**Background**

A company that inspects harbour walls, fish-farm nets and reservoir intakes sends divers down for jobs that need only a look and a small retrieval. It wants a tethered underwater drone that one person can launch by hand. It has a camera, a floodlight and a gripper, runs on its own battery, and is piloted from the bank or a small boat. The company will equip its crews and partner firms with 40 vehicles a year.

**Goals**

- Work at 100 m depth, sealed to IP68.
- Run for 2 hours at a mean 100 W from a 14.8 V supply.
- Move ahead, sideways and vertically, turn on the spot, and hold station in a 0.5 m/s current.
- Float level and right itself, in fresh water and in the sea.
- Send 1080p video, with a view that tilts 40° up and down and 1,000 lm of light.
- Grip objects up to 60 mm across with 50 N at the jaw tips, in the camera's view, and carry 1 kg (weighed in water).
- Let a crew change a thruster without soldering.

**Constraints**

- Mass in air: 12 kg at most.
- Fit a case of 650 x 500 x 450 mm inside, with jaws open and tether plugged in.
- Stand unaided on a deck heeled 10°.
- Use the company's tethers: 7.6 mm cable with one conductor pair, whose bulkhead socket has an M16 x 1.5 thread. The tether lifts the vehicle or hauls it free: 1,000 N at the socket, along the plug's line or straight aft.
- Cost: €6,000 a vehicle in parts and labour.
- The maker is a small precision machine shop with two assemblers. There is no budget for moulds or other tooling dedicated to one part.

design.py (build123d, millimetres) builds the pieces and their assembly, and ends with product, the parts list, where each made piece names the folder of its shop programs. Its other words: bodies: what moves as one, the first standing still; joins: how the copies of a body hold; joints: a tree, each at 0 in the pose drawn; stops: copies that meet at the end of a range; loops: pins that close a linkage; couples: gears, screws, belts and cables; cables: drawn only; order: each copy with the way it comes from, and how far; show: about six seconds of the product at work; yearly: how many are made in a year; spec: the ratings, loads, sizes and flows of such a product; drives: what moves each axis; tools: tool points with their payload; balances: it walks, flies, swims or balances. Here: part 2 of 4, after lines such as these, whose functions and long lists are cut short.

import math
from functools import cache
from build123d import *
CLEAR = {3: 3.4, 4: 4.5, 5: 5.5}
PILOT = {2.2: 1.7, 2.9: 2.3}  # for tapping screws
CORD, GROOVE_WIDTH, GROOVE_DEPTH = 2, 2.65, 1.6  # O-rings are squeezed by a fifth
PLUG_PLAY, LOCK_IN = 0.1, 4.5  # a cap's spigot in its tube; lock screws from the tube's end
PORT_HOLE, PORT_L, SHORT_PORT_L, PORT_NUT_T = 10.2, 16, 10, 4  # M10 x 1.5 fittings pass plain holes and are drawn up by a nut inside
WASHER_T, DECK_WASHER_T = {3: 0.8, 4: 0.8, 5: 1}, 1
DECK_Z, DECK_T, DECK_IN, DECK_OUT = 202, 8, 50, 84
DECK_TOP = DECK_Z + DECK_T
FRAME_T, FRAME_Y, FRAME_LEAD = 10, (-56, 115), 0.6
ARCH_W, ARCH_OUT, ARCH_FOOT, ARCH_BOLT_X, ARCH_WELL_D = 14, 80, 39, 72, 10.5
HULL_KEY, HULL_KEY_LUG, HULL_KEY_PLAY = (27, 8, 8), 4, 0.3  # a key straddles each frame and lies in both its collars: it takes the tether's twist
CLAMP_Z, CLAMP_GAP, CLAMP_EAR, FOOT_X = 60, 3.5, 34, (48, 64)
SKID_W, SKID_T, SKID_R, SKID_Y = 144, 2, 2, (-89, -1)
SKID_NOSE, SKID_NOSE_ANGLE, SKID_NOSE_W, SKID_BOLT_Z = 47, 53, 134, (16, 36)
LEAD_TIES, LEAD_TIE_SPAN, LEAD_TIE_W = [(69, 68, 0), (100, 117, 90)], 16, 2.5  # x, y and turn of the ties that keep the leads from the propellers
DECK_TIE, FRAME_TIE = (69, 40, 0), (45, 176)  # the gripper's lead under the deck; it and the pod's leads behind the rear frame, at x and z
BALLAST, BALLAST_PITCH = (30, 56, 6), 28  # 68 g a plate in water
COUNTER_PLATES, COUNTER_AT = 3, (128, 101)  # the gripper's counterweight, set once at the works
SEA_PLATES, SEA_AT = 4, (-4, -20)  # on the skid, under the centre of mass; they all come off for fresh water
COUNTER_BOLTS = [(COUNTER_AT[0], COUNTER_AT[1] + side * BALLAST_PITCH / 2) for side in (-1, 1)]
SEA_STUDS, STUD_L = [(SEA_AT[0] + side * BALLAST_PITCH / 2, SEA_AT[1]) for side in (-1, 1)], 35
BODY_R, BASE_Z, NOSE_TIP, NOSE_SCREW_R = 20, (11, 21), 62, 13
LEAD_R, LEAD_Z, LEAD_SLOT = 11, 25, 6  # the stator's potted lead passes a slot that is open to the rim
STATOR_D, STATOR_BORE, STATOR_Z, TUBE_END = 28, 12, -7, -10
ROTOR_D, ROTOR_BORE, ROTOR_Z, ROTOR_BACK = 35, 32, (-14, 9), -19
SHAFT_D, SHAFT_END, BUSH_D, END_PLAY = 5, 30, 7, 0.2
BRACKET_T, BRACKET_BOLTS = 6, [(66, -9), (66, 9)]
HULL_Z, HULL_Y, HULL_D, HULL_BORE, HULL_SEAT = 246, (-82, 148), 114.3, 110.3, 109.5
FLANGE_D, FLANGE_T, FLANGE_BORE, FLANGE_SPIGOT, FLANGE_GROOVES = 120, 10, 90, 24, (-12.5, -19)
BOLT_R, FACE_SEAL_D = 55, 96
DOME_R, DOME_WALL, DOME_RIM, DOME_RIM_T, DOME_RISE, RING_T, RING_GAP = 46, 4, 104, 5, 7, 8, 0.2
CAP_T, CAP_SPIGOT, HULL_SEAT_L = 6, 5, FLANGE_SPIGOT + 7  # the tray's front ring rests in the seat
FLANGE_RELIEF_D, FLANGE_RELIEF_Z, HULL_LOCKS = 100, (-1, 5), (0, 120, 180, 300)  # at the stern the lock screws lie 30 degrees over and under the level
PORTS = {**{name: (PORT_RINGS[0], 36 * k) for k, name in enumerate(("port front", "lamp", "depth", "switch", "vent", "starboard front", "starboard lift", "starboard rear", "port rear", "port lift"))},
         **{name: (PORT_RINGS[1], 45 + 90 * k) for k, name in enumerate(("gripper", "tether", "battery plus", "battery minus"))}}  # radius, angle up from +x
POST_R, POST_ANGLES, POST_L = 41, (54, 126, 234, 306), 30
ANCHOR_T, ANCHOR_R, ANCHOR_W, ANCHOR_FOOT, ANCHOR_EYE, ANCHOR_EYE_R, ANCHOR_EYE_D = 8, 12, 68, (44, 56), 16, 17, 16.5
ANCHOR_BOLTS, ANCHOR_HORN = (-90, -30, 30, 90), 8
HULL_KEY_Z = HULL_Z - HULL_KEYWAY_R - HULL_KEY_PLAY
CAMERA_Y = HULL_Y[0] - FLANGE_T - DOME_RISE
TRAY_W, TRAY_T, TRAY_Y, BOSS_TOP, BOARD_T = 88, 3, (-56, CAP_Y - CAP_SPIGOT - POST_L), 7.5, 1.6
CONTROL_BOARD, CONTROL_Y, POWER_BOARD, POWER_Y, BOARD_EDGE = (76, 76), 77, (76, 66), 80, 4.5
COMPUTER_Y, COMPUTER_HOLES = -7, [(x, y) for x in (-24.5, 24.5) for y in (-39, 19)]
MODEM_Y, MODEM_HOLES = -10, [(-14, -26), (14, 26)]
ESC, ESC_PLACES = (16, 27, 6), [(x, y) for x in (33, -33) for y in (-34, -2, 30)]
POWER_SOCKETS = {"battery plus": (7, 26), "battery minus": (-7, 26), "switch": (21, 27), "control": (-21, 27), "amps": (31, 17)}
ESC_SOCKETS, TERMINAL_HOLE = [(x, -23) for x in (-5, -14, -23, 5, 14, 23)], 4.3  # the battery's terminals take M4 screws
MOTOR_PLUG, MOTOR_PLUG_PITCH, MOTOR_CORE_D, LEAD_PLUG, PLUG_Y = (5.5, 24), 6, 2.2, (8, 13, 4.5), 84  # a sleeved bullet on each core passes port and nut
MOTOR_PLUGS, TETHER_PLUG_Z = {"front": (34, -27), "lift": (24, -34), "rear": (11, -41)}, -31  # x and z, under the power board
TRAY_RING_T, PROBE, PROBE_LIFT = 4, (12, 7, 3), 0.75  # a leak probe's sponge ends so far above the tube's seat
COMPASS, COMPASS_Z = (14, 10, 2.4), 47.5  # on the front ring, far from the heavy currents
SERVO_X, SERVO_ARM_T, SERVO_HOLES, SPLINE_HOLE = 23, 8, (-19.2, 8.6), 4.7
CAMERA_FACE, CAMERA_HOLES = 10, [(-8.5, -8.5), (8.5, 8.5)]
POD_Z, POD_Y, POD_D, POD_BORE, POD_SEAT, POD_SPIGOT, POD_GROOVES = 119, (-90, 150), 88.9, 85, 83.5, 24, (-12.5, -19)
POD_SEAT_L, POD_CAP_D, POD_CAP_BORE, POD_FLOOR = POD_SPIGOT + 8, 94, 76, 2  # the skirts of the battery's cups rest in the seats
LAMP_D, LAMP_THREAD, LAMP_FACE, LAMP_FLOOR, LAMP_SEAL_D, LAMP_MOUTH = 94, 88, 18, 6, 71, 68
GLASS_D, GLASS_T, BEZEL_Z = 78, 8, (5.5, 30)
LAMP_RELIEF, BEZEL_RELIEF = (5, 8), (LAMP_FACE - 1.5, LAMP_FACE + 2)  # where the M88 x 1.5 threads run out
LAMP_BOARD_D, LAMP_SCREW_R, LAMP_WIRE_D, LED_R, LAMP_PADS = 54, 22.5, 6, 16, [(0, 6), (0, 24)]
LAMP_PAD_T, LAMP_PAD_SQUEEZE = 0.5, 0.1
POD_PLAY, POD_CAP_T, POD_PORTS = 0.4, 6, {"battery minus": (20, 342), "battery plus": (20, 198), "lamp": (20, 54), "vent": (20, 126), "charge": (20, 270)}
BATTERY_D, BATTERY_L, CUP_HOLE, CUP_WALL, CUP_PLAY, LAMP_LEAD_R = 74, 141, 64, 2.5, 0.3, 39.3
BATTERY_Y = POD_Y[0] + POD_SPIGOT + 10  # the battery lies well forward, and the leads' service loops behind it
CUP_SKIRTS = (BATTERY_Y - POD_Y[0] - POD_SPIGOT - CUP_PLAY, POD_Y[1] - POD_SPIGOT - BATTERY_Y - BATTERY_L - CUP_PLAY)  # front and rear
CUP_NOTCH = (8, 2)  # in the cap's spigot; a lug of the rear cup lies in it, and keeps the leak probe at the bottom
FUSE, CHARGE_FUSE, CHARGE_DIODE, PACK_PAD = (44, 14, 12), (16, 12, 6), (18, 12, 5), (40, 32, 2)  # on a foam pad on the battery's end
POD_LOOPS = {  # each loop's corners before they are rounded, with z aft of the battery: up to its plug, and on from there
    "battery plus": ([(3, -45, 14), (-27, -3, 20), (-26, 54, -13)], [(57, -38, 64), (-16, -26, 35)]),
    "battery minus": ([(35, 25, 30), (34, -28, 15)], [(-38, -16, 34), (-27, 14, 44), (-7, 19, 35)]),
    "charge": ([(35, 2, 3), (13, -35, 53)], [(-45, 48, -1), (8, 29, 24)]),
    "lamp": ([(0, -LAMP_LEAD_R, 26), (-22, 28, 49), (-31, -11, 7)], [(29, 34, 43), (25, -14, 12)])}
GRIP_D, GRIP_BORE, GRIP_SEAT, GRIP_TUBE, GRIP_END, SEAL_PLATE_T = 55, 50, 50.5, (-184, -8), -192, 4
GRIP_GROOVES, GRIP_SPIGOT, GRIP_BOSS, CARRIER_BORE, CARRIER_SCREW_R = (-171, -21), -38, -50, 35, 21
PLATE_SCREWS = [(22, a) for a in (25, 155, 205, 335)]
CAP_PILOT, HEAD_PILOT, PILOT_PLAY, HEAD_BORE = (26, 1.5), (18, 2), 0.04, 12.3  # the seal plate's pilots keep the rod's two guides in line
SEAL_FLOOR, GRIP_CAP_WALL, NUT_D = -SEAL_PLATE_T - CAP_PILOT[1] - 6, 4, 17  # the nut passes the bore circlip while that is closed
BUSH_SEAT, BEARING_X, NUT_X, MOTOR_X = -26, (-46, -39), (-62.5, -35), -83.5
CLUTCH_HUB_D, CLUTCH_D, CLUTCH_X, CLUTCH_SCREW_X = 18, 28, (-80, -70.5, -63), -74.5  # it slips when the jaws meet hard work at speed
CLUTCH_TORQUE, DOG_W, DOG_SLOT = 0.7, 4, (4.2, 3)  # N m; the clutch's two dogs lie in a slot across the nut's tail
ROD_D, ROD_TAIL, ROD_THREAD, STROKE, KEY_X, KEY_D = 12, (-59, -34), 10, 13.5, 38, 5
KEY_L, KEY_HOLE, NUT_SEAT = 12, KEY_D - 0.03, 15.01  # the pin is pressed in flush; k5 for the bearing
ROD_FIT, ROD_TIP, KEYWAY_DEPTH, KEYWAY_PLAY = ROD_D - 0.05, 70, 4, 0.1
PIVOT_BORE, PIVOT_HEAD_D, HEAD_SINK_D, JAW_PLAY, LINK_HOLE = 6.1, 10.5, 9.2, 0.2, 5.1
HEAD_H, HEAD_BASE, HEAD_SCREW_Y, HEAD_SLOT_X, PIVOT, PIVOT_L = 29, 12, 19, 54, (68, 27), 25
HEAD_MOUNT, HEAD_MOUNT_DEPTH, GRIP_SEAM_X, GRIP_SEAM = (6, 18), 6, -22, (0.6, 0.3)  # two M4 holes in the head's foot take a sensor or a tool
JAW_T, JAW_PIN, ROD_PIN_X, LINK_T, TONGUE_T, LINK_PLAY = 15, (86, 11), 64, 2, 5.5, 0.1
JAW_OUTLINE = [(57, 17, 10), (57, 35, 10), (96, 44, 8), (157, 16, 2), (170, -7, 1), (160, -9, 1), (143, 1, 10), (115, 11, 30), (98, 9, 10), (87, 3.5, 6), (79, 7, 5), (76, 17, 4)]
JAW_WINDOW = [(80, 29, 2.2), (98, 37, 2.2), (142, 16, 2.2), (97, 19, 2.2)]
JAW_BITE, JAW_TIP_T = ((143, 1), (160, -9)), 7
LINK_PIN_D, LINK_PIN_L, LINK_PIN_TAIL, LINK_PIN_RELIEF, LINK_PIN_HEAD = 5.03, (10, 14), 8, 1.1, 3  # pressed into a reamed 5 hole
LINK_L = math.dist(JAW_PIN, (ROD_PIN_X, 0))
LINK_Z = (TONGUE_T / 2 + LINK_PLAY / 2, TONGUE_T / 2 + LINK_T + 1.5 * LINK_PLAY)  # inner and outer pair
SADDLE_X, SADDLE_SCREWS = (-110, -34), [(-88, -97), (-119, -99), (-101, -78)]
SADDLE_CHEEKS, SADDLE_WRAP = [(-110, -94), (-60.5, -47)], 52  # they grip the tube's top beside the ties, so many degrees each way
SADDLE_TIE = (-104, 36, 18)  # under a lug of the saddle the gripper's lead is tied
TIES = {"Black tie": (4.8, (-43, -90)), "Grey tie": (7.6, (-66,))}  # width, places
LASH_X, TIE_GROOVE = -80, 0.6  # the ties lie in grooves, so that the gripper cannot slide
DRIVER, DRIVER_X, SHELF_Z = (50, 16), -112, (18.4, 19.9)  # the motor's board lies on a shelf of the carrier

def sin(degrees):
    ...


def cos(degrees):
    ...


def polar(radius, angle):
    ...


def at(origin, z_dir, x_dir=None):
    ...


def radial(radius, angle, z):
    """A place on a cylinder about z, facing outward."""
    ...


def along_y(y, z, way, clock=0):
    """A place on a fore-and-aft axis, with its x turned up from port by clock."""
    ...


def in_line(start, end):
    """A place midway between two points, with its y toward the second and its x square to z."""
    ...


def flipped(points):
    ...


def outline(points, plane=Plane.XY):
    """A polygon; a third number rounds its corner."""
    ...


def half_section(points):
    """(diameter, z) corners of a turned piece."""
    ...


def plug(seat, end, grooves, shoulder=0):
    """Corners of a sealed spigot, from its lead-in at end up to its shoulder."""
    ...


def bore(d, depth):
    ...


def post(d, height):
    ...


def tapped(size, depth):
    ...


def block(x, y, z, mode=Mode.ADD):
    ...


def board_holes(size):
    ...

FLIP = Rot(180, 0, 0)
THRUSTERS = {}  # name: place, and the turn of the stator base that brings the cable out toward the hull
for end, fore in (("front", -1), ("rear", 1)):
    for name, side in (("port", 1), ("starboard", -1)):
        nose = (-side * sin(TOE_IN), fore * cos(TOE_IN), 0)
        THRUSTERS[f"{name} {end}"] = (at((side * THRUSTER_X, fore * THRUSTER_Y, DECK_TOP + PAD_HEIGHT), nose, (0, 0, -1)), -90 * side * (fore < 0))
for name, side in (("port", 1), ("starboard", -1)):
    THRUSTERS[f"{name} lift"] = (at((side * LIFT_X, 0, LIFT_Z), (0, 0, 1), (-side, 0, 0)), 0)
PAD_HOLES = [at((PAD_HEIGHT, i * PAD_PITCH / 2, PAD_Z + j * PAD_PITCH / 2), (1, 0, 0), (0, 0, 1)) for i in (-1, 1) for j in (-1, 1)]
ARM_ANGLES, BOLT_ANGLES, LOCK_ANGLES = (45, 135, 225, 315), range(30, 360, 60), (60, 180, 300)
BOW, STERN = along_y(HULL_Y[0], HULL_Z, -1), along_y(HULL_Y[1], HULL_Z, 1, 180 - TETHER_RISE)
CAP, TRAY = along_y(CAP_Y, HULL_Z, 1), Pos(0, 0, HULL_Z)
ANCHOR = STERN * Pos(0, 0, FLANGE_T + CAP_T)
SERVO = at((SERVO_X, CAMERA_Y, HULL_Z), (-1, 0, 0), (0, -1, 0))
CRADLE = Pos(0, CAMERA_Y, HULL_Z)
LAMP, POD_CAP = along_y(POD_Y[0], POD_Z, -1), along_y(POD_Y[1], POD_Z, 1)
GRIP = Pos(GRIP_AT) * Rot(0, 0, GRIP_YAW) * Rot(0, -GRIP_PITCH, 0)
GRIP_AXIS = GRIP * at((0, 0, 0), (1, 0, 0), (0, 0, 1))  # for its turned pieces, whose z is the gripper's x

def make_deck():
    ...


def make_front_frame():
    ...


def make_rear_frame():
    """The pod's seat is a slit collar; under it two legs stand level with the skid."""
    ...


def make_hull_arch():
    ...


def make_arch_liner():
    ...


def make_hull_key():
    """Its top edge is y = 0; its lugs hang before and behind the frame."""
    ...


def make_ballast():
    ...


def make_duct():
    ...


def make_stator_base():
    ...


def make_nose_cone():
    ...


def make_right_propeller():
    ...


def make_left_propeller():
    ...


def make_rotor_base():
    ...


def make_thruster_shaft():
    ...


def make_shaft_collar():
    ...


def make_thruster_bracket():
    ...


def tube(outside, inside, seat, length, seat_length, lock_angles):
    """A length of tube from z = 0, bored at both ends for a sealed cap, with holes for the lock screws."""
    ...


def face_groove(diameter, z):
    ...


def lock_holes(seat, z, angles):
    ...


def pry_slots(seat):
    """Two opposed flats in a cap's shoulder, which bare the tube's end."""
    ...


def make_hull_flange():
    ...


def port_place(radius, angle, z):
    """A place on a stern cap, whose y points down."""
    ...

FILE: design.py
def make_tray():
    shelf = (-TRAY_T / 2, TRAY_T / 2)
    with BuildPart() as tray:
        block((-TRAY_W / 2, TRAY_W / 2), TRAY_Y, shelf)
        for y, outside, inside in ((TRAY_Y[0] + TRAY_RING_T, HULL_SEAT - 0.8, TRAY_W - 4), (TRAY_Y[1], 96, 72)):  # the front ring rests in the tube
            with BuildSketch(Plane.XZ.offset(-y)):
                Circle(outside / 2)
                Circle(inside / 2, mode=Mode.SUBTRACT)
            extrude(amount=TRAY_RING_T)
        block((-PROBE[0] / 2, PROBE[0] / 2), (TRAY_Y[1] - TRAY_RING_T, TRAY_Y[1]), (PROBE_LIFT - HULL_SEAT / 2, -45))  # a tab takes the rear probe down to the floor
        with Locations(*[at((POST_R * cos(a), TRAY_Y[1], POST_R * sin(a)), (0, 1, 0)) for a in POST_ANGLES]):
            bore(CLEAR[3], TRAY_RING_T)
        for y in (CONTROL_Y, MODEM_Y):
            extrude(outline([(-9, y - 22, 5), (9, y - 22, 5), (9, y + 22, 5), (-9, y + 22, 5)]), TRAY_T, both=True, mode=Mode.SUBTRACT)
        for holes, y, way, screw in ((board_holes(CONTROL_BOARD), CONTROL_Y, 1, 2.9), ([(-u, -v) for u, v in COMPUTER_HOLES], COMPUTER_Y, 1, 2.2),
                                     (board_holes(POWER_BOARD), POWER_Y, -1, 2.9), (MODEM_HOLES, MODEM_Y, -1, 2.2)):
            with Locations(*[at((way * u, y + v, 0), (0, 0, way)) for u, v in holes]):
                post(2.4 * screw, BOSS_TOP)
                with Locations((0, 0, BOSS_TOP)):
                    bore(PILOT[screw], 9 if screw > 2.5 else 6)
        block((SERVO_X, SERVO_X + SERVO_ARM_T), (CAMERA_Y - 13, TRAY_Y[0] + 5), (-10, 10))  # the servo's arm
        with Locations(Pos(0, 0, -HULL_Z) * SERVO):
            with Locations((-5.3, 0, 0)):
                Box(23.3, 12.7, 2 * SERVO_ARM_T, mode=Mode.SUBTRACT)
            with Locations(*[(x, 0, 0) for x in SERVO_HOLES]):
                bore(PILOT[2.2], SERVO_ARM_T)
    return tray.part


def make_camera_cradle():
    inner, outer = SERVO_X - 15.3, SERVO_X - 11.3
    with BuildPart() as cradle:
        with BuildSketch(Plane.YZ.offset(inner)):
            Circle(5.5)
            Rectangle(CAMERA_FACE, 11, align=(Align.MIN, Align.CENTER))
        extrude(amount=outer - inner)
        block((-outer, outer), (CAMERA_FACE - 5, CAMERA_FACE), (-outer, outer))
        with Locations(at((outer, 0, 0), (1, 0, 0))):  # the teeth of the servo's 4.8 spline bite into it
            bore(SPLINE_HOLE, 2.5)
            bore(2.4, outer - inner)
        with Locations(at((0, CAMERA_FACE, 0), (0, 1, 0), (1, 0, 0))):
            bore(11.6, 5)
            with Locations(*CAMERA_HOLES):
                bore(PILOT[2.2], 5)
    return cradle.part


def board(size, terminals=()):
    with BuildPart() as card:
        with BuildSketch():
            RectangleRounded(*size, 3)
            with Locations(*board_holes(size)):
                Circle(1.6, mode=Mode.SUBTRACT)
            for terminal in terminals:
                with Locations(terminal):
                    Circle(TERMINAL_HOLE / 2, mode=Mode.SUBTRACT)
        extrude(amount=BOARD_T)
    return card.part


def make_control_board():
    return board(CONTROL_BOARD)


def make_power_board():
    return board(POWER_BOARD, [POWER_SOCKETS[name] for name in ("battery plus", "battery minus")])


# Battery and lamp pod


def make_pod_tube():
    return tube(POD_D, POD_BORE, POD_SEAT, POD_Y[1] - POD_Y[0], POD_SEAT_L, (LOCK_ANGLES, LOCK_ANGLES))


def make_lamp_head():
    collar, crest = LAMP_RELIEF
    with BuildPart() as head:
        revolve(half_section([(0, 1), (65, 1), (65, -7.5), (POD_CAP_BORE, -9.5), (POD_CAP_BORE, -POD_SPIGOT), *plug(POD_SEAT, -POD_SPIGOT, POD_GROOVES), (LAMP_D, 0), (LAMP_D, collar - 0.5), (LAMP_D - 1, collar),
                              (LAMP_THREAD - 2.4, collar), (LAMP_THREAD - 2.4, crest), (LAMP_THREAD, crest), (LAMP_THREAD, LAMP_FACE - 1), (LAMP_THREAD - 2, LAMP_FACE),
                              (64, LAMP_FACE), (LAMP_BOARD_D + 2, LAMP_FLOOR + 2), (LAMP_BOARD_D + 2, LAMP_FLOOR), (0, LAMP_FLOOR)]), Axis.Z)
        extrude(face_groove(LAMP_SEAL_D, LAMP_FACE), -GROOVE_DEPTH, mode=Mode.SUBTRACT)
        with Locations((0, 0, LAMP_FLOOR)):
            bore(LAMP_WIRE_D, 8)
            with GridLocations(2 * LAMP_SCREW_R, 0, 2, 1):
                bore(3, 8)
        lock_holes(POD_SEAT, -LOCK_IN, LOCK_ANGLES)
    return head.part


def make_lamp_bezel():
    lip = LAMP_FACE + GLASS_T
    with BuildPart() as bezel:
        revolve(half_section([(LAMP_THREAD + 0.6, BEZEL_Z[0]), (LAMP_D, BEZEL_Z[0]), (LAMP_D, BEZEL_Z[1] - 3), (LAMP_D - 6, BEZEL_Z[1]), (LAMP_MOUTH + 6, BEZEL_Z[1]), (LAMP_MOUTH, lip + 1), (LAMP_MOUTH, lip),
                              (GLASS_D + 0.4, lip), (GLASS_D + 0.4, BEZEL_RELIEF[1]), (LAMP_THREAD + 0.6, BEZEL_RELIEF[1]), (LAMP_THREAD + 0.6, BEZEL_RELIEF[0]),
                              (LAMP_THREAD, BEZEL_RELIEF[0]), (LAMP_THREAD, BEZEL_Z[0] + 0.3)]), Axis.Z)
    return bezel.part


def lamp_disc(thickness):
    with BuildPart() as disc:
        with BuildSketch():
            Circle(LAMP_BOARD_D / 2)
            Circle(LAMP_WIRE_D / 2, mode=Mode.SUBTRACT)
            with GridLocations(2 * LAMP_SCREW_R, 0, 2, 1):
                Circle(1.6, mode=Mode.SUBTRACT)
        extrude(amount=thickness)
    return disc.part


def make_lamp_board():
    return lamp_disc(BOARD_T)


def make_lamp_thermal_pad():  # it keeps the board's live copper off the head
    return lamp_disc(LAMP_PAD_T)


def make_pod_cap():
    with BuildPart() as cap:
        revolve(half_section([(0, -POD_FLOOR), (65, -POD_FLOOR), (65, -7.5), (POD_CAP_BORE, -9.5), (POD_CAP_BORE, -POD_SPIGOT), *plug(POD_SEAT, -POD_SPIGOT, POD_GROOVES),
                              (POD_CAP_D, 0), (POD_CAP_D, POD_CAP_T - 1), (POD_CAP_D - 2, POD_CAP_T), (0, POD_CAP_T)]), Axis.Z)
        with Locations(*[port_place(*port, POD_CAP_T) for port in POD_PORTS.values()]):
            bore(PORT_HOLE, POD_CAP_T + POD_FLOOR)
        lock_holes(POD_SEAT, -LOCK_IN, LOCK_ANGLES)
        pry_slots(POD_SEAT)
        block((-CUP_NOTCH[0] / 2, CUP_NOTCH[0] / 2), (0, POD_SEAT), (-POD_SPIGOT, CUP_NOTCH[1] - POD_SPIGOT), Mode.SUBTRACT)
    return cap.part


def battery_cup(length):
    """The battery's end is z = 0; the skirt, of that length, points to -z, and +y is up."""
    outside = POD_SEAT - 2 * CUP_PLAY
    skirt = outside - 2 * CUP_WALL
    with BuildPart() as cup:
        revolve(half_section([(CUP_HOLE, 0), (CUP_HOLE, -CUP_WALL), (skirt, -CUP_WALL), (skirt, -length), (outside, -length), (outside, 12), (BATTERY_D + 2, 12), (BATTERY_D + 0.5, 10), (BATTERY_D + 0.5, 0)]), Axis.Z)
        block((-2.5, 2.5), (BATTERY_D / 2 - 1, outside), (-length, 12), Mode.SUBTRACT)  # open from end to end: the battery slides along the lamp's lead
    return cup.part


def make_front_battery_cup():
    return battery_cup(CUP_SKIRTS[0])


def make_rear_battery_cup():
    length, (width, depth), outside = CUP_SKIRTS[1], CUP_NOTCH, POD_SEAT / 2 - CUP_PLAY
    with BuildPart() as cup:
        add(battery_cup(length))
        with BuildSketch(Plane.XY.offset(-length)):  # the lug
            Circle(outside)
            Circle(outside - CUP_WALL, mode=Mode.SUBTRACT)
            Rectangle(width - 2 * CUP_PLAY, POD_SEAT, align=(Align.CENTER, Align.MAX), mode=Mode.INTERSECT)
        extrude(amount=-depth)
        block((-PROBE[0] / 2 - 1, PROBE[0] / 2 + 1), (-POD_SEAT, -CUP_HOLE / 2), (-CUP_WALL - 2 * PROBE[2], -CUP_WALL), Mode.SUBTRACT)  # the leak probe's window
    return cup.part


# Gripper


def make_gripper_tube():
    with BuildPart() as pipe:
        add(tube(GRIP_D, GRIP_BORE, GRIP_SEAT, GRIP_TUBE[1] - GRIP_TUBE[0], GRIP_TUBE[1] - GRIP_SPIGOT + 1, ((90, 270), (90, 270))))
        for width, places in TIES.values():
            with BuildSketch(*[Plane.XY.offset(x - GRIP_TUBE[0]) for x in places]):
                Circle(GRIP_D)
                Circle(GRIP_D / 2 - TIE_GROOVE, mode=Mode.SUBTRACT)
            extrude(amount=width / 2 + 0.2, both=True, mode=Mode.SUBTRACT)
        with BuildSketch(Plane.XY.offset(GRIP_SEAM_X - GRIP_TUBE[0])):
            Circle(GRIP_D)
            Circle(GRIP_D / 2 - GRIP_SEAM[1], mode=Mode.SUBTRACT)
        extrude(amount=GRIP_SEAM[0] / 2, both=True, mode=Mode.SUBTRACT)
    return pipe.part


def make_gripper_front_cap():
    face, boss = -SEAL_PLATE_T, CARRIER_BORE - 0.3
    pilot, step = CAP_PILOT[0], face - CAP_PILOT[1]
    with BuildPart() as cap:
        revolve(half_section([(28.6, GRIP_BOSS), (boss - 1, GRIP_BOSS), (boss, GRIP_BOSS + 0.5), (boss, GRIP_SPIGOT), *plug(GRIP_SEAT, GRIP_SPIGOT, GRIP_GROOVES[1:], GRIP_TUBE[1]),
                              (GRIP_D - 1, GRIP_TUBE[1]), (GRIP_D, GRIP_TUBE[1] + 0.5), (GRIP_D, face - 0.5), (GRIP_D - 1, face),
                              (pilot + 0.6, face), (pilot, face - 0.3), (pilot, step), (20.8, step), (20, step - 0.8), (20, SEAL_FLOOR), (14, SEAL_FLOOR), (14, BUSH_SEAT), (24.5, BUSH_SEAT), (24.5, BEARING_X[1]),  # rod seal and bush
                              (28, BEARING_X[1]), (28, BEARING_X[0]), (29.4, BEARING_X[0]), (29.4, BEARING_X[0] - 1.3), (28, BEARING_X[0] - 1.3), (28, GRIP_BOSS + 0.3)]), Axis.Z)  # 6902 bearing, DIN 472 groove
        with Locations(*[(*polar(*screw), face) for screw in PLATE_SCREWS]):
            tapped(3, 7)
        with Locations(*[Pos(*polar(CARRIER_SCREW_R, a), GRIP_SPIGOT) * FLIP for a in LOCK_ANGLES]):
            tapped(3, 6)
        lock_holes(GRIP_SEAT, GRIP_TUBE[1] - LOCK_IN, (90, 270))
    return cap.part


def make_gripper_rear_cap():
    """Its shoulder is z = 0 and its outer face +z."""
    face, groove = GRIP_TUBE[0] - GRIP_END, GRIP_TUBE[0] - GRIP_GROOVES[0]
    floor = face - GRIP_CAP_WALL
    with BuildPart() as cap:
        revolve(half_section([(PORT_HOLE, floor), (32, floor), (32, -6.5), (34, -7.5), (43, -7.5), (43, -18), *plug(GRIP_SEAT, -18, [groove]), (GRIP_D - 1, 0), (GRIP_D, 0.5), (GRIP_D, 3), (GRIP_D - 1.2, 3), (GRIP_D - 1.2, 4.1), (GRIP_D, 4.1),
                              (GRIP_D, face - 1.5), (GRIP_D - 3, face), (PORT_HOLE, face)]), Axis.Z)
        lock_holes(GRIP_SEAT, -LOCK_IN, (90, 270))
    return cap.part


def make_seal_plate():
    rear, back = CAP_PILOT[0] - PILOT_PLAY, -SEAL_PLATE_T - CAP_PILOT[1] + 0.2
    front, tip = HEAD_PILOT[0] - PILOT_PLAY, HEAD_PILOT[1] - 0.2
    with BuildPart() as plate:
        revolve(half_section([(ROD_D + 0.5, back), (rear - 0.6, back), (rear, back + 0.3), (rear, -SEAL_PLATE_T), (GRIP_D - 1, -SEAL_PLATE_T), (GRIP_D, 0.5 - SEAL_PLATE_T), (GRIP_D, -0.5), (GRIP_D - 1, 0),
                              (front, 0), (front, tip - 0.3), (front - 0.6, tip), (ROD_D + 0.5, tip)]), Axis.Z)
        with Locations(*[polar(*screw) for screw in PLATE_SCREWS]):
            bore(CLEAR[3], SEAL_PLATE_T)
        with Locations(*[Pos(0, side * HEAD_SCREW_Y, -SEAL_PLATE_T) * FLIP for side in (-1, 1)]):
            CounterSinkHole(CLEAR[4] / 2, HEAD_SINK_D / 2, SEAL_PLATE_T, 90)
    return plate.part


def make_gripper_head():
    x, y = PIVOT
    side = [(0, 23), (HEAD_BASE, 23, 1), (HEAD_BASE, 15, 4.5), (31, 15, 8), (x - 4, y + 14, 12), (x + 14, y + 5, 9), (x + 8, y - 11, 8), (x - 8, 12, 6), (HEAD_SLOT_X - 3, 7, 4.5)]
    with BuildPart() as head:
        extrude(outline(side + [(u, -v, *r) for u, v, *r in reversed(side)]), HEAD_H / 2, both=True)
        block((HEAD_SLOT_X, 100), (-50, 50), (-JAW_T / 2 - JAW_PLAY, JAW_T / 2 + JAW_PLAY), Mode.SUBTRACT)
        with Locations(at((0, 0, 0), (-1, 0, 0), (0, 1, 0))):
            bore(HEAD_BORE, HEAD_SLOT_X)
            bore(*HEAD_PILOT)
            with GridLocations(2 * HEAD_SCREW_Y, 0, 2, 1):
                bore(4, HEAD_BASE)
        chamfer([edge for edge in head.edges().filter_by(GeomType.CIRCLE).group_by(Axis.X)[0] if math.isclose(2 * edge.radius, HEAD_PILOT[0])], 0.3)
        with Locations((x, y, HEAD_H / 2), (x, -y, HEAD_H / 2)):
            bore(6, HEAD_H)
            bore(PIVOT_HEAD_D, HEAD_H - PIVOT_L)
        with Locations((KEY_X, 0, HEAD_H / 2)):
            bore(KEY_HOLE, HEAD_H / 2)
        with Locations(*[(HEAD_MOUNT[0], side * HEAD_MOUNT[1], HEAD_H / 2) for side in (-1, 1)]):
            tapped(4, HEAD_MOUNT_DEPTH)
    return head.part


def beyond_bite(side, z):
    """All that lies past the line on which the other jaw's tip bears, seen on the jaw of that side."""
    (x0, y0), (x1, y1) = JAW_BITE
    dx, dy = x1 - x0, y1 - y0
    corners = [(x0 - 0.3 * dx, y0 - 0.3 * dy - 0.3), (x1 + dx, y1 + dy - 0.3), (x1 + dx, 30), (x0 - 0.3 * dx, 30)]
    return outline([(u, -side * v) for u, v in corners], Plane.XY.offset(z))


def jaw(side, lug):
    """A jaw as it lies closed; lug is the thickness between its links."""
    pin = (JAW_PIN[0], side * JAW_PIN[1])
    with BuildPart() as blade:
        extrude(outline([(x, side * y, r) for x, y, r in JAW_OUTLINE]), JAW_T / 2, both=True)
        extrude(outline([(x, side * y, r) for x, y, r in JAW_WINDOW]), JAW_T / 2, both=True, mode=Mode.SUBTRACT)
        with BuildSketch(Plane.XY.offset(lug / 2), Plane.XY.offset(-JAW_T - lug / 2)):
            Polygon(*[(pin[0] + u, pin[1] + side * v) for u, v in ((0, 6.5), (-16, -2), (-16, -14), (6.5, -14), (6.5, 0))], align=None)
            with Locations(pin):
                Circle(6.6)
        extrude(amount=JAW_T, mode=Mode.SUBTRACT)
        if side > 0:  # the tongue
            for z in (JAW_TIP_T / 2, -JAW_T - JAW_TIP_T / 2):
                extrude(beyond_bite(side, z), JAW_T, dir=(0, 0, 1), mode=Mode.SUBTRACT)
        else:  # the fork that takes it
            extrude(beyond_bite(side, 0), JAW_TIP_T / 2 + 0.5, both=True, mode=Mode.SUBTRACT)
        with Locations((PIVOT[0], side * PIVOT[1], JAW_T / 2)):
            bore(PIVOT_BORE, JAW_T)
        with Locations((*pin, JAW_T / 2)):
            bore(5, JAW_T)
    return blade.part


def make_tongue_jaw():
    return jaw(1, TONGUE_T)


def make_fork_jaw():
    return jaw(-1, 2 * LINK_Z[1] - LINK_PLAY)


def make_link():
    with BuildPart() as link:
        with BuildSketch():
            SlotCenterPoint((LINK_L / 2, 0), (LINK_L, 0), 9.5)
            with Locations((0, 0), (LINK_L, 0)):
                Circle(LINK_HOLE / 2, mode=Mode.SUBTRACT)
        extrude(amount=LINK_T)
    return link.part


def make_push_rod():
    d, tip, (tail, shoulder) = ROD_FIT, ROD_TIP, ROD_TAIL
    with BuildPart() as rod:
        revolve(half_section([(0, tail), (ROD_THREAD - 2, tail), (ROD_THREAD, tail + 1), (ROD_THREAD, shoulder - 3), (7.8, shoulder - 3), (7.8, shoulder), (d - 1.4, shoulder), (d, shoulder + 2),
                              (d, tip - 1), (d - 2, tip), (0, tip)]), Axis.Z)
        for side in (-1, 1):
            block((side * TONGUE_T / 2, side * ROD_D), (-ROD_D, ROD_D), (ROD_PIN_X - 8, tip), Mode.SUBTRACT)
        with BuildSketch(Plane((ROD_FIT / 2 - KEYWAY_DEPTH, 0, KEY_X - STROKE / 2), x_dir=(0, 0, 1), z_dir=(1, 0, 0))):  # the keyway's ends are the stroke's
            SlotCenterToCenter(STROKE, KEY_D + KEYWAY_PLAY)
        extrude(amount=KEYWAY_DEPTH, mode=Mode.SUBTRACT)
        with Locations(radial(ROD_D / 2, 0, ROD_PIN_X)):
            bore(5, ROD_D)
    return rod.part


def make_drive_nut():
    (back, front), clip, (width, depth) = NUT_X, BEARING_X[1], DOG_SLOT
    with BuildPart() as nut:
        revolve(half_section([(ROD_THREAD, back), (NUT_D - 1, back), (NUT_D, back + 0.5), (NUT_D, BEARING_X[0]), (NUT_SEAT, BEARING_X[0]), (NUT_SEAT, clip), (14.3, clip), (14.3, clip + 1.1), (NUT_SEAT, clip + 1.1),
                              (NUT_SEAT, front - 0.5), (14, front), (ROD_THREAD, front)]), Axis.Z)
        block((-NUT_D, NUT_D), (-width / 2, width / 2), (back, back + depth), Mode.SUBTRACT)
    return nut.part


def link_pin(length):
    """The shoulder's end is z = 0, the M4 tail points to -z."""
    top = length + LINK_PIN_HEAD
    with BuildPart() as pin:
        revolve(half_section([(0, -LINK_PIN_TAIL), (3.2, -LINK_PIN_TAIL), (4, 0.4 - LINK_PIN_TAIL), (4, -LINK_PIN_RELIEF), (3, -LINK_PIN_RELIEF), (3, 0), (4.8, 0),
                              (LINK_PIN_D, 0.4), (LINK_PIN_D, length), (9, length), (9, top - 0.4), (8.2, top), (0, top)]), Axis.Z)
    return pin.part


def make_short_link_pin():
    return link_pin(LINK_PIN_L[0])


def make_long_link_pin():
    return link_pin(LINK_PIN_L[1])

def make_motor_carrier():
    with BuildPart() as carrier:
        revolve(half_section([(22.3, MOTOR_X), (GRIP_BORE - 1, MOTOR_X), (GRIP_BORE - 1, GRIP_SPIGOT), (CARRIER_BORE + 1, GRIP_SPIGOT), (CARRIER_BORE, GRIP_SPIGOT - 0.5), (CARRIER_BORE, MOTOR_X + 4), (22.3, MOTOR_X + 4)]), Axis.Z)
        with Locations((0, 0, MOTOR_X + 4)):  # the gear motor's face: boss 22, four M3 on a 28 circle
            with PolarLocations(14, 4, 45):
                bore(CLEAR[3], 4)
        with Locations(*[(*polar(CARRIER_SCREW_R, a), GRIP_SPIGOT) for a in LOCK_ANGLES]):
            bore(CLEAR[3], GRIP_SPIGOT - MOTOR_X)
        end, half = DRIVER_X - DRIVER[0] / 2 - 1, DRIVER[1] / 2 + 0.3
        block((SHELF_Z[0], SHELF_Z[1] + 2.5), (-half - 1.5, half + 1.5), (end, MOTOR_X))
        block((SHELF_Z[1], SHELF_Z[1] + 3), (-half, half), (end, DRIVER_X + DRIVER[0] / 2), Mode.SUBTRACT)
        block(SHELF_Z, (-half + 2, half - 2), (end, DRIVER_X), Mode.SUBTRACT)  # clears the solder joints
        for angle in (0, 120, 240):
            with BuildSketch(Plane(radial(12, angle, -65))):
                RectangleRounded(24, 20, 5)
            extrude(amount=15, mode=Mode.SUBTRACT)
    return carrier.part


def make_gripper_board():
    with BuildPart() as card:
        with BuildSketch():
            RectangleRounded(*DRIVER, 1.5)
        extrude(amount=BOARD_T)
    return card.part


def tie_loop(grow):
    """What a tie goes round: the gripper's tube and the saddle's crown."""
    with BuildSketch(Plane.YZ) as loop:
        big, small, rise = GRIP_D / 2 - TIE_GROOVE + grow, 12 + grow, 24
        lean = math.degrees(math.asin((big - small) / rise))
        with BuildLine():
            under = ThreePointArc(polar(big, lean), (0, -big), polar(big, 180 - lean))
            over = ThreePointArc((small * cos(lean), rise + small * sin(lean)), (0, rise + small), (-small * cos(lean), rise + small * sin(lean)))
            Line(under @ 0, over @ 0)
            Line(under @ 1, over @ 1)
        make_face()
    return loop.sketch


def make_gripper_saddle():
    deck = Plane(GRIP.inverse() * Pos(0, 0, DECK_Z))
    with BuildPart() as saddle:
        block(SADDLE_X, (-8, 8), (20, 70))
        split(bisect_by=deck, keep=Keep.BOTTOM)
        for width, places in TIES.values():
            for x in places:
                extrude(Pos(x, 0, 0) * tie_loop(2.6), width / 2 + 0.7, both=True, mode=Mode.SUBTRACT)
        with BuildPart() as crown:
            extrude(Pos(SADDLE_X[0], 0, 0) * tie_loop(0), SADDLE_X[1] - SADDLE_X[0], dir=(1, 0, 0))
            with Locations((-50, 0, 30)):
                Box(200, 28, 40, mode=Mode.INTERSECT)
        lip = polar(GRIP_D / 2, 90 - SADDLE_WRAP)
        cheek = [(lip[0] - 1, lip[1]), (lip[0] + 2, lip[1]), (lip[0] + 2, lip[1] + 5, 3), (8, 42)]
        for start, end in SADDLE_CHEEKS:
            extrude(outline(cheek + flipped(cheek), Plane.YZ.offset(start)), end - start, dir=(1, 0, 0))
        x, y, z = SADDLE_TIE
        block((x - 6, x + 6), (12, y + LEAD_TIE_SPAN / 2 + 5), (z, z + DECK_T))
        with Locations((x, y, z + DECK_T)):
            with GridLocations(0, LEAD_TIE_SPAN, 1, 2):
                bore(CLEAR[3], DECK_T)
        with BuildSketch(deck):
            Polygon(*SADDLE_SCREWS, align=None)
            offset(amount=7)
        extrude(amount=-5)
        with Locations(*[deck.location * Pos(x, y, 0) for x, y in SADDLE_SCREWS]):
            Cylinder(5.5, 10, align=(Align.CENTER, Align.CENTER, Align.MAX))
            bore(5, 10)
        with Locations(at((0, 0, 0), (1, 0, 0))):
            bore(GRIP_D, 200)
    return saddle.part


# Bought parts


def turned(points):
    with BuildPart() as part:
        revolve(half_section(points), Axis.Z)
    return part.part


def socket_screw(size, length, head, key, key_depth):
    """A shank under a head of (diameter, z) corners, with a hexagon socket."""
    with BuildPart() as screw:
        revolve(half_section([(0, -length), (0.78 * size, -length), (size, 0.12 * size - length), *head, (0, head[-1][1])]), Axis.Z)
        with BuildSketch(Plane.XY.offset(head[-1][1])):
            RegularPolygon(key / 2, 6, major_radius=False)
        extrude(amount=-key_depth, mode=Mode.SUBTRACT)
    return screw.part


@cache
def cap_screw(size, length):
    head, key = {2: (3.8, 1.5), 3: (5.5, 2.5), 4: (7, 3), 5: (8.5, 4)}[size]
    return socket_screw(size, length, [(size, 0), (head, 0), (head, 0.9 * size), (0.9 * head, size)], key, 0.55 * size)


@cache
def button_screw(size, length):
    head, high = 1.9 * size, 0.55 * size
    return socket_screw(size, length, [(size, 0), (head, 0), (head, 0.15 * high), (0.9 * head, 0.4 * high), (0.45 * head, high)], {3: 2, 4: 2.5, 5: 3}[size], 0.6 * high)


def countersunk_screw(size, length):
    return socket_screw(size, length, [(size, -0.62 * size), (2.24 * size, 0)], 2.5, 1.8)


def set_screw(size, length):
    return socket_screw(size, length, [(size, 0)], size / 2, 0.39 * size)


@cache
def shoulder_screw(d, length):
    """The shoulder's end is z = 0."""
    size = d - 1
    return socket_screw(size, 8, [(size, 0), (d - 0.02, 0), (d - 0.02, length), (d + 4, length), (d + 4, length + 3.6), (d + 3.2, length + 4)], d / 2, 2)


@cache
def tapping_screw(size, length):
    head, high = 1.9 * size, 0.83 * size
    with BuildPart() as screw:
        revolve(half_section([(0, -length), (0.2 * size, -length), (size, 0.8 * size - length), (size, 0), (head, 0), (head, 0.58 * high), (0.65 * head, high), (0, high)]), Axis.Z)
        with Locations((0, 0, high)):
            Box(size, 0.22 * size, high, mode=Mode.SUBTRACT)
            Box(0.22 * size, size, high, mode=Mode.SUBTRACT)
    return screw.part


@cache
def nut(size, flats, height, collar=0):
    with BuildPart() as part:
        with BuildSketch():
            RegularPolygon(flats / 2, 6, major_radius=False)
        extrude(amount=height)
        if collar:
            post(0.9 * flats, height + collar)
        with Locations((0, 0, height + collar)):
            bore(size, height + collar)
    return part.part


@cache
def ring(inside, outside, low, high):
    return turned([(inside, low), (outside, low), (outside, high), (inside, high)])


@cache
def o_ring(inside):
    with BuildPart() as seal:
        Torus((inside + CORD) / 2, CORD / 2)
    return seal.part


def flanged_bush(inside, outside, length, flange):
    return turned([(inside, 1), (flange, 1), (flange, 0), (outside, 0), (outside, 1.5 - length), (outside - 0.5, 1 - length), (inside, 1 - length)])


def make_shaft_circlip():
    """DIN 471 15 x 1, sprung into its groove."""
    inner, lug, width, hole, gap = 14.3 / 2, 3.6, 2.2, 1.7, 3.3
    across = gap / 2 + hole
    with BuildPart() as clip:
        with BuildSketch() as flat:
            with Locations((0, 0.2 * width)):
                Circle(inner + 0.8 * width)
            with Locations((-across, -0.6 * inner), (across, -0.6 * inner)):
                Rectangle(2 * hole, inner + lug, align=(Align.CENTER, Align.MAX))
            Circle(inner + lug, mode=Mode.INTERSECT)
            Circle(inner, mode=Mode.SUBTRACT)
            Rectangle(gap, inner + 2 * lug, align=(Align.CENTER, Align.MAX), mode=Mode.SUBTRACT)
            fillet(flat.vertices(), 0.15 * width)
            with Locations(*[(side * across, -math.sqrt((inner + lug - hole) ** 2 - across**2)) for side in (-1, 1)]):
                Circle(hole / 2, mode=Mode.SUBTRACT)
        extrude(amount=1)
    return clip.part


def make_bore_circlip():
    """DIN 472 28 x 1.2, sprung into its groove."""
    outer, lug, width, hole, gap = 29.4 / 2, 4.8, 2.9, 2, 5.4
    reach, across = outer - lug + hole, gap / 2 + hole
    turn = math.asin(across / reach)
    with BuildPart() as clip:
        with BuildSketch() as flat:
            Circle(outer + width)
            with Locations((0, -0.2 * width)):
                Circle(outer - 0.8 * width, mode=Mode.SUBTRACT)
            with Locations(Rot(0, 0, math.degrees(turn)) * Pos(-gap / 4, -outer)):
                Rectangle(2 * hole + gap / 2, 2 * lug)
            mirror(about=Plane.YZ)
            Circle(outer, mode=Mode.INTERSECT)
            Rectangle(gap, 2 * outer, align=(Align.CENTER, Align.MAX), mode=Mode.SUBTRACT)
            fillet(flat.vertices(), 0.2 * width)
            with Locations(*[(side * across, -reach * math.cos(turn)) for side in (-1, 1)]):
                Circle(hole / 2, mode=Mode.SUBTRACT)
        extrude(amount=1.2)
    return clip.part


def make_rod_seal():
    return turned([(16, 2.8), (14.4, 5), (13, 5), (ROD_D, 4.1), (12.4, 2), (12.2, 0.3), (12.6, 0), (19.4, 0), (19.8, 0.3), (19.6, 2), (20, 4.1), (19, 5), (17.6, 5)])


def make_bearing_outer():
    """The outer ring of a 6902, with its balls and seals."""
    return turned([(19.3, 0.3), (23.8, 0.3), (23.8, 0), (28, 0), (28, 7), (23.8, 7), (23.8, 6.7), (19.3, 6.7)])


def make_stator():
    with BuildPart() as stator:
        top = BASE_Z[0]
        revolve(half_section([(STATOR_BORE, STATOR_Z), (STATOR_D - 3, STATOR_Z), (STATOR_D, STATOR_Z + 1), (STATOR_D, top - 1), (STATOR_D - 1, top), (STATOR_BORE, top)]), Axis.Z)
        with PolarLocations(STATOR_D / 2, 9, 20):  # slots between the nine teeth
            Box(1.6, 1.6, 30, mode=Mode.SUBTRACT)
        with Locations((LEAD_R, 0, top)):  # potted leads
            post(4.4, LEAD_Z + 2 - top)
    return stator.part


def make_magnet_ring():
    with BuildPart() as rotor:
        revolve(half_section([(ROTOR_BORE, ROTOR_Z[0]), (ROTOR_D, ROTOR_Z[0]), (ROTOR_D, ROTOR_Z[1]), (ROTOR_BORE, ROTOR_Z[1])]), Axis.Z)
        with Locations((0, 0, STATOR_Z)):
            with PolarLocations(STATOR_D / 2 + 0.5, 12):
                Box(1.8, 6, ROTOR_Z[1] - STATOR_Z, align=(Align.MIN, Align.CENTER, Align.MIN))
    return rotor.part


def make_dome():
    with BuildPart() as dome:
        with BuildSketch(Plane.XZ):
            with BuildLine():
                outer = CenterArc((0, DOME_RISE), DOME_R, 0, 90)
                inner = CenterArc((0, DOME_RISE), DOME_R - DOME_WALL, 0, 90)
                Line(outer @ 1, inner @ 1)
                Polyline(inner @ 0, (DOME_R - DOME_WALL, 0), (DOME_RIM / 2, 0), (DOME_RIM / 2, DOME_RIM_T), (DOME_R, DOME_RIM_T), outer @ 0)
            make_face()
        revolve(axis=Axis.Z)
    return dome.part


@cache
def port_fitting(top, way=0, length=PORT_L):
    """An M10 x 1.5 fitting with a seal under its hexagon; top: (diameter, z) corners above it; way: the bore for a cable."""
    with BuildPart() as fitting:
        revolve(half_section([(way, -length), (9, -length), (10, 0.5 - length), (10, 6), *top, (way, top[-1][1])]), Axis.Z)
        with BuildSketch():
            RegularPolygon(7, 6, major_radius=False)
            Circle(4.5, mode=Mode.SUBTRACT)
        extrude(amount=6)
    return fitting.part


def make_cross_dowel():
    with BuildPart() as barrel:
        Cylinder(5, 10)
        chamfer(barrel.edges().filter_by(GeomType.CIRCLE), 0.5)
        Cylinder(2.5, 20, rotation=(90, 0, 0), mode=Mode.SUBTRACT)
        with Locations((0, 0, 5)):  # the slot shows which way the thread runs
            Box(1.5, 20, 3, mode=Mode.SUBTRACT)
    return barrel.part


@cache
def sleeved(size, along):
    """A small unit in a rounded case, which stands on z = 0."""
    with BuildPart() as case:
        Box(*size, align=(Align.CENTER, Align.CENTER, Align.MIN))
        fillet(case.edges().filter_by(along), size[2] / 4)
    return case.part


@cache
def line_plug(size):
    """A keyed plug in its socket, in line with its lead along y."""
    width, length, height = size
    with BuildPart() as pair:
        Box(*size)
        chamfer(pair.edges().filter_by(Axis.Y).group_by(Axis.X)[-1], height / 4)
        with Locations((0, 0, height / 2)):  # the catch
            Box(width / 3, length / 3, height / 3)
    return pair.part


@cache
def bullet_plug(size):
    """A bullet plug in its socket, both sleeved, in line with their lead along y."""
    d, length = size
    with BuildPart() as pair:
        Cylinder(d / 2, length, rotation=(90, 0, 0))
        chamfer(pair.edges().filter_by(GeomType.CIRCLE), d / 8)
    return pair.part


def make_standoff():
    with BuildPart() as standoff:
        revolve(half_section([(0, -6), (2.4, -6), (3, -5.7), (3, -0.75), (2.35, -0.75), (2.35, 0), (5.6, 0), (6.5, 0.45), (6.5, POST_L - 0.45), (5.6, POST_L), (3, POST_L), (3, POST_L - 6), (0, POST_L - 6)]), Axis.Z)
        with BuildSketch():
            RegularPolygon(2.75, 6, major_radius=False, rotation=30)
        extrude(amount=POST_L, both=True, mode=Mode.INTERSECT)
    return standoff.part


def module(size, holes, parts):
    """A bought circuit board with its tallest parts as blocks."""
    with BuildPart() as card:
        with BuildSketch():
            RectangleRounded(*size, 3)
            with Locations(*holes):
                Circle(1.35, mode=Mode.SUBTRACT)
        extrude(amount=BOARD_T)
        for x, y, height in parts:
            block(x, y, (BOARD_T, BOARD_T + height))
    return card.part


def make_computer():
    with BuildPart() as computer:
        add(module((56, 85), COMPUTER_HOLES, [((-26, -10), (24, 42.5), 13.5), ((-7, 7), (25, 42.5), 16), ((11, 25), (25, 42.5), 16), ((-8, 7), (-20, -5), 2.4), ((22, 27), (-35, 15), 8.5), ((-26, -6), (-1, 3), 5.5)]))
        block((-23.95, -12.05), (29, 42.5), (BOARD_T + 3, BOARD_T + 11.3), Mode.SUBTRACT)  # the RJ45 jack's mouth
    return computer.part


def make_compass():
    with BuildPart() as compass:
        Box(*COMPASS[:2], 1, align=(Align.CENTER, Align.CENTER, Align.MIN))
        Box(COMPASS[0] - 4, 4, COMPASS[2], align=(Align.CENTER, Align.CENTER, Align.MIN))
    return compass.part


def make_modem():
    return module((36, 60), MODEM_HOLES, [((-7, 7), (-6, 8), 2), ((-15, 5), (17, 27), 10), ((-4, 12), (-27, -15), 9)])


def make_leak_probe():
    """Its sponge ends at y = 0, and its lead leaves the board at the far edge."""
    width, length, height = PROBE
    with BuildPart() as probe:
        block((-width / 2, width / 2), (0, length), (0, 0.8))
        block((1 - width / 2, width / 2 - 1), (0, length - 2.5), (0.8, height))
    return probe.part


def make_servo_case():
    with BuildPart() as case:
        block((-16.7, 6.1), (-6.1, 6.1), (-15.9, 6.8))
        block((-21.45, 10.85), (-6.1, 6.1), (0, 2.5))
        post(11.6, 10.8)
        with Locations((-6.6, 0, 0)):
            post(5.6, 10.8)
        with Locations((0, 0, 10.8)):
            bore(5.2, 2)
        with Locations(*[(x, 0, 2.5) for x in SERVO_HOLES]):
            bore(2.3, 2.5)
    return case.part


def make_camera():
    with BuildPart() as camera:
        block((-11, 11), (-11, 11), (0, 1.6))
        block((-5, 5), (-5, 5), (1.6, 5))
        revolve(half_section([(0, 0), (11, 0), (11, -13), (9, -13), (7, -13.8), (0, -14.2)]), Axis.Z)
        with Locations(*[(*hole, 1.6) for hole in CAMERA_HOLES]):
            bore(2.4, 1.6)
    return camera.part


def make_gear_motor():
    with BuildPart() as motor:
        revolve(half_section([(8.2, 2.5), (22, 2.5), (22, 0), (35.2, 0), (36, -0.4), (36, -33), (35.4, -33.4), (35.8, -34), (35.8, -89), (33.8, -90), (11.5, -90), (11.5, -92), (0, -92), (0, -7), (8.2, -7)]), Axis.Z)
        with PolarLocations(14, 4, 45):
            bore(3, 7)
        with Locations((-11.8, 0, -92.5), (11.8, 0, -92.5)):
            Box(0.5, 3.2, 7)
    return motor.part


def make_gear_motor_shaft():
    with BuildPart() as shaft:
        revolve(half_section([(0, -7), (7.98, -7), (7.98, 19.6), (7.2, 20), (0, 20)]), Axis.Z)
        block((3, 5), (-4, 4), (5, 20), Mode.SUBTRACT)
    return shaft.part


def make_clutch_hub():
    """The clutch's input, on the motor's shaft; its sleeve carries the friction discs."""
    back, shoulder, front = CLUTCH_X
    with BuildPart() as hub:
        revolve(half_section([(8, back), (CLUTCH_HUB_D, back), (CLUTCH_HUB_D, shoulder), (10, shoulder), (10, front), (8, front)]), Axis.Z)
        with Locations(radial(CLUTCH_HUB_D / 2, 0, CLUTCH_SCREW_X)):
            bore(4, CLUTCH_HUB_D / 2)
    return hub.part


def make_clutch_body():
    """The clutch's output, with its discs and disc spring inside."""
    _, back, front = CLUTCH_X
    with BuildPart() as body:
        revolve(half_section([(10.04, back), (CLUTCH_D - 1, back), (CLUTCH_D, back + 0.5), (CLUTCH_D, front - 0.5), (CLUTCH_D - 1, front), (10.04, front)]), Axis.Z)
        for side in (-1, 1):
            block((side * (ROD_THREAD / 2 + 0.5), side * NUT_D / 2), (-DOG_W / 2, DOG_W / 2), (front, NUT_X[0] + DOG_SLOT[1] - 0.3))
    return body.part


def make_thermal_pad():
    with BuildPart() as pad:
        Box(10, 6, 2.5, align=(Align.CENTER, Align.CENTER, Align.MAX))
    return pad.part


def make_pack_pad():
    with BuildPart() as pad:
        Box(*PACK_PAD, align=(Align.CENTER, Align.CENTER, Align.MIN))
    return pad.part


@cache
def lead_tie(wall, d):
    """A loop through two holes in a wall, whose back is z = 0, and over the leads of diameter d on its face."""
    half, high = LEAD_TIE_SPAN / 2, wall + d
    with BuildPart() as tie:
        for grow, mode in ((1, Mode.ADD), (0, Mode.SUBTRACT)):
            corners = [(half - 0.5 + grow, -grow, 0.6 + grow), (half - 0.5 + grow, high + grow, min(4, d - 1) + grow)]
            extrude(outline(corners + flipped(corners), Plane.XZ), LEAD_TIE_W / 2, both=True, mode=mode)
        block((0, 4.5), (-2.3, 2.3), (-4, 0))
    return tie.part


def cable_tie(width):
    with BuildPart() as tie:
        extrude(tie_loop(1.4), width / 2, both=True)
        extrude(tie_loop(0), width / 2, both=True, mode=Mode.SUBTRACT)
        with Locations(Rot(-130, 0, 0) * Pos(0, GRIP_D / 2 + 0.1, 0)):
            Box(width + 3, 5, 8, align=(Align.CENTER, Align.MIN, Align.CENTER))
    return tie.part


TETHER_SOCKET = [(5, -18), (15, -18), (16, -17.5), (16, 0), (27, 0), (27, 5), (18, 8), (15, 12), (9, 12), (9, 2), (0, 2), (0, -8), (5, -8)]
TETHER_WHIP = [(0, 2), (9, 2), (9, 42), (22, 48), (22, 62), (0, 62)]  # it bends to the pull, so that the plug is no lever on the anchor
TETHER_PLUG = [(22, 48), (29, 48), (31, 50), (31, 98), (29, 102), (24, 103), (24, 106), (28, 108), (29, 126), (24, 146), (20, 152), (18, 170), (8, 170), (8, 162), (0, 162), (0, 62), (22, 62)]
TETHER_SLEEVE = [(20, 152), (24, 152), (29, 162), (30, 176), (21, 182), (16, 192), (8, 192), (8, 170), (18, 170)]


# Where each copy stands
BASES = [place * Rot(0, 0, turn) for place, turn in THRUSTERS.values()]
DUCTS = [place for place, _ in THRUSTERS.values()]
PLATES = [at((0, y, 0), (0, -1, 0), (1, 0, 0)) for y in FRAME_Y]
UP_HULL = Pos(0, HULL_Z, 0)
HULL_ENDS = [BOW, STERN]
DOME = BOW * Pos(0, 0, FLANGE_T)
GRIP_STERN = GRIP_AXIS * Pos(0, 0, GRIP_TUBE[0]) * FLIP
MOTOR = GRIP_AXIS * Pos(0, 0, MOTOR_X)
DRIVER_BOARD = GRIP * Pos(DRIVER_X, 0, SHELF_Z[1])
BATTERY = along_y(BATTERY_Y, POD_Z, 1)
PACK_END = BATTERY * Pos(0, 0, BATTERY_L)
LAMP_BOARD = LAMP * Pos(0, 0, LAMP_FLOOR + LAMP_PAD_T - LAMP_PAD_SQUEEZE)
CAMERA = CRADLE * at((0, CAMERA_FACE, 0), (0, 1, 0), (1, 0, 0))
LINK_ANGLE = math.degrees(math.atan2(JAW_PIN[1], JAW_PIN[0] - ROD_PIN_X))
CONTROL, COMPUTER = TRAY * Pos(0, CONTROL_Y, BOSS_TOP), TRAY * Pos(0, COMPUTER_Y, BOSS_TOP) * Rot(0, 0, 180)  # the computer's jacks face the bow
POWER, MODEM = (TRAY * Pos(0, y, -BOSS_TOP) * Rot(0, 180, 0) for y in (POWER_Y, MODEM_Y))
PROBES = [TRAY * at((0, y, PROBE_LIFT - HULL_SEAT / 2), (0, way, 0), (-way, 0, 0)) for y, way in ((TRAY_Y[1] - TRAY_RING_T, -1), (TRAY_Y[0] + TRAY_RING_T, 1))]  # on the hull's floor, aft and forward
PROBES += [PACK_END * Pos(0, POD_SEAT / 2 - PROBE_LIFT, CUP_WALL) * Rot(0, 0, 180)]  # and on the pod's
COMPASS_AT = TRAY * at((0, TRAY_Y[0] + TRAY_RING_T, COMPASS_Z), (0, 1, 0), (1, 0, 0))
HULL_PORT_AT = {name: CAP * port_place(*port, CAP_T) for name, port in PORTS.items()}
POD_PORT_AT = {name: POD_CAP * port_place(*port, POD_CAP_T) for name, port in POD_PORTS.items()}
GRIP_PORT_AT = GRIP_STERN * Pos(0, 0, GRIP_TUBE[0] - GRIP_END)
CABLE_PORTS = [name for name in PORTS if name not in ("depth", "vent", "switch")]
PENETRATORS = [HULL_PORT_AT[name] for name in CABLE_PORTS] + [POD_PORT_AT[name] for name in POD_PORTS if name not in ("vent", "charge")]
PENETRATOR_TOP = ((13, 6), (13, 15), (10, 18))
PORT_NUTS = [place * Pos(0, 0, -wall) * FLIP for places, wall in ((HULL_PORT_AT.values(), CAP_T + CAP_SPIGOT), (POD_PORT_AT.values(), POD_CAP_T + POD_FLOOR), ([GRIP_PORT_AT], GRIP_CAP_WALL)) for place in places]
MOTOR_PLUG_AT = {name: [TRAY * Pos((x if name.startswith("port") else -x) + k * MOTOR_PLUG_PITCH, PLUG_Y, z) for k in (-1, 0, 1)] for name in THRUSTERS for x, z in [MOTOR_PLUGS[name.split()[1]]]}
POD_PLUG_AT = {name: PACK_END * in_line(near[-1], far[0]) for name, (near, far) in POD_LOOPS.items()}
LEAD_PLUG_AT = {"tether": TRAY * Pos(0, PLUG_Y, TETHER_PLUG_Z), "lamp": POD_PLUG_AT["lamp"], "gripper": GRIP * Pos(GRIP_END + 11, 11, 0) * Rot(-90, 0, 0)}
GRIPPER_LEAD_TIES = [GRIP * Pos(SADDLE_TIE) * Pos(0, 0, DECK_T) * Rot(0, 0, 90) * FLIP, Pos(-DECK_TIE[0], DECK_TIE[1], DECK_TOP) * FLIP]
FRAME_TIES = [at((side * FRAME_TIE[0], FRAME_Y[1] - FRAME_T / 2, FRAME_TIE[1]), (0, 1, 0), (1, 0, 0)) for side in (1, -1)]
LOCK_SCREWS = ([end * radial(HULL_D / 2, a, -LOCK_IN) for end in HULL_ENDS for a in HULL_LOCKS] + [end * radial(POD_D / 2, a, -LOCK_IN) for end in (LAMP, POD_CAP) for a in LOCK_ANGLES]
               + [end * radial(GRIP_D / 2, a, -LOCK_IN) for end in (GRIP_AXIS * Pos(0, 0, GRIP_TUBE[1]), GRIP_STERN) for a in (90, 270)])
RING_WASHERS = [DOME * Pos(*polar(BOLT_R, a), RING_GAP + RING_T) for a in BOLT_ANGLES]
CAP_WASHERS = [ANCHOR * Pos(*polar(BOLT_R, a), 0) for a in BOLT_ANGLES[2:4]]
ANCHOR_WASHERS = [ANCHOR * Pos(*polar(BOLT_R, a), ANCHOR_T) for a in ANCHOR_BOLTS]
ARCH_WASHERS = [Pos(side * ARCH_BOLT_X, y, DECK_TOP + ARCH_FOOT) for y in FRAME_Y for side in (-1, 1)]
CLAMP_WASHERS = [at((side * CLAMP_EAR, FRAME_Y[1], CLAMP_Z), (side, 0, 0)) for side in (1, -1)]
SKID_SCREWS = [at((side * SKID_W / 2, FRAME_Y[0], z), (side, 0, 0)) for side in (-1, 1) for z in SKID_BOLT_Z]
BRACKET_FEET = [(side * x, y) for side in (1, -1) for x, y in BRACKET_BOLTS]
JAW_PINS = [(ROD_PIN_X, 0, LINK_PIN_L[1]), (JAW_PIN[0], -JAW_PIN[1], LINK_PIN_L[1]), (*JAW_PIN, LINK_PIN_L[0])]  # x, y and shoulder length
PAD_WASHERS = [place * hole * Pos(0, 0, DECK_T) for place in DUCTS[:4] for hole in PAD_HOLES]
DECK_WASHERS = [Pos(x, y, DECK_Z) * FLIP for x, y in BRACKET_FEET] + [Pos(x, y, DECK_TOP) for x, y in SADDLE_SCREWS]
BALLAST_AT = [Pos(*COUNTER_AT, DECK_Z - (k + 1) * BALLAST[2]) for k in range(COUNTER_PLATES)] + [Pos(*SEA_AT, SKID_T + k * BALLAST[2]) * Rot(0, 0, 90) for k in range(SEA_PLATES)]
BALLAST_NUTS = [Pos(x, y, DECK_Z - COUNTER_PLATES * BALLAST[2]) * FLIP for x, y in COUNTER_BOLTS] + [Pos(x, y, SKID_T + SEA_PLATES * BALLAST[2]) for x, y in SEA_STUDS]

if __name__ == "__main__":
    duct, stator_base, nose_cone, rotor_base, shaft, collar = make_duct(), make_stator_base(), make_nose_cone(), make_rotor_base(), make_thruster_shaft(), make_shaft_collar()
    right, left, stator, magnets, bush = make_right_propeller(), make_left_propeller(), make_stator(), make_magnet_ring(), flanged_bush(SHAFT_D, BUSH_D, 5, 11)
    deck, arch, liner, bracket, ballast = make_deck(), make_hull_arch(), make_arch_liner(), make_thruster_bracket(), make_ballast()
    flange, hull_key, link, standoff, controller = make_hull_flange(), make_hull_key(), make_link(), make_standoff(), sleeved(ESC, Axis.Y)
    collar_screw, black_tie = set_screw(3, 4), cable_tie(TIES["Black tie"][0])
    dowel, probe, stud = make_cross_dowel(), make_leak_probe(), turned([(0, 0), (5, 0), (5, STUD_L - 0.6), (3.8, STUD_L), (0, STUD_L)])
    assembly = Compound(children=[
        PLATES[0] * make_front_frame(),  # Front frame-1
        PLATES[1] * make_rear_frame(),  # Rear frame-1
        Pos(0, 0, DECK_Z) * deck,  # Deck-1
        Pos(0, 0, DECK_TOP) * Rot(0, 180, 0) * deck,  # Deck-2
        *[plate * UP_HULL * arch for plate in PLATES],  # Hull arch
        *[plate * UP_HULL * liner for plate in PLATES],  # Arch liner
        *[at((-HULL_KEY[2] / 2, y, HULL_KEY_Z), (1, 0, 0), (0, 1, 0)) * hull_key for y in FRAME_Y],  # Hull key
        *[place * ring(5.3, 10, 0, WASHER_T[5]) for place in ARCH_WASHERS + CLAMP_WASHERS],  # Frame washer
        *[place * Pos(0, 0, WASHER_T[5]) * cap_screw(5, 80) for place in ARCH_WASHERS],  # Frame screw, thread lock
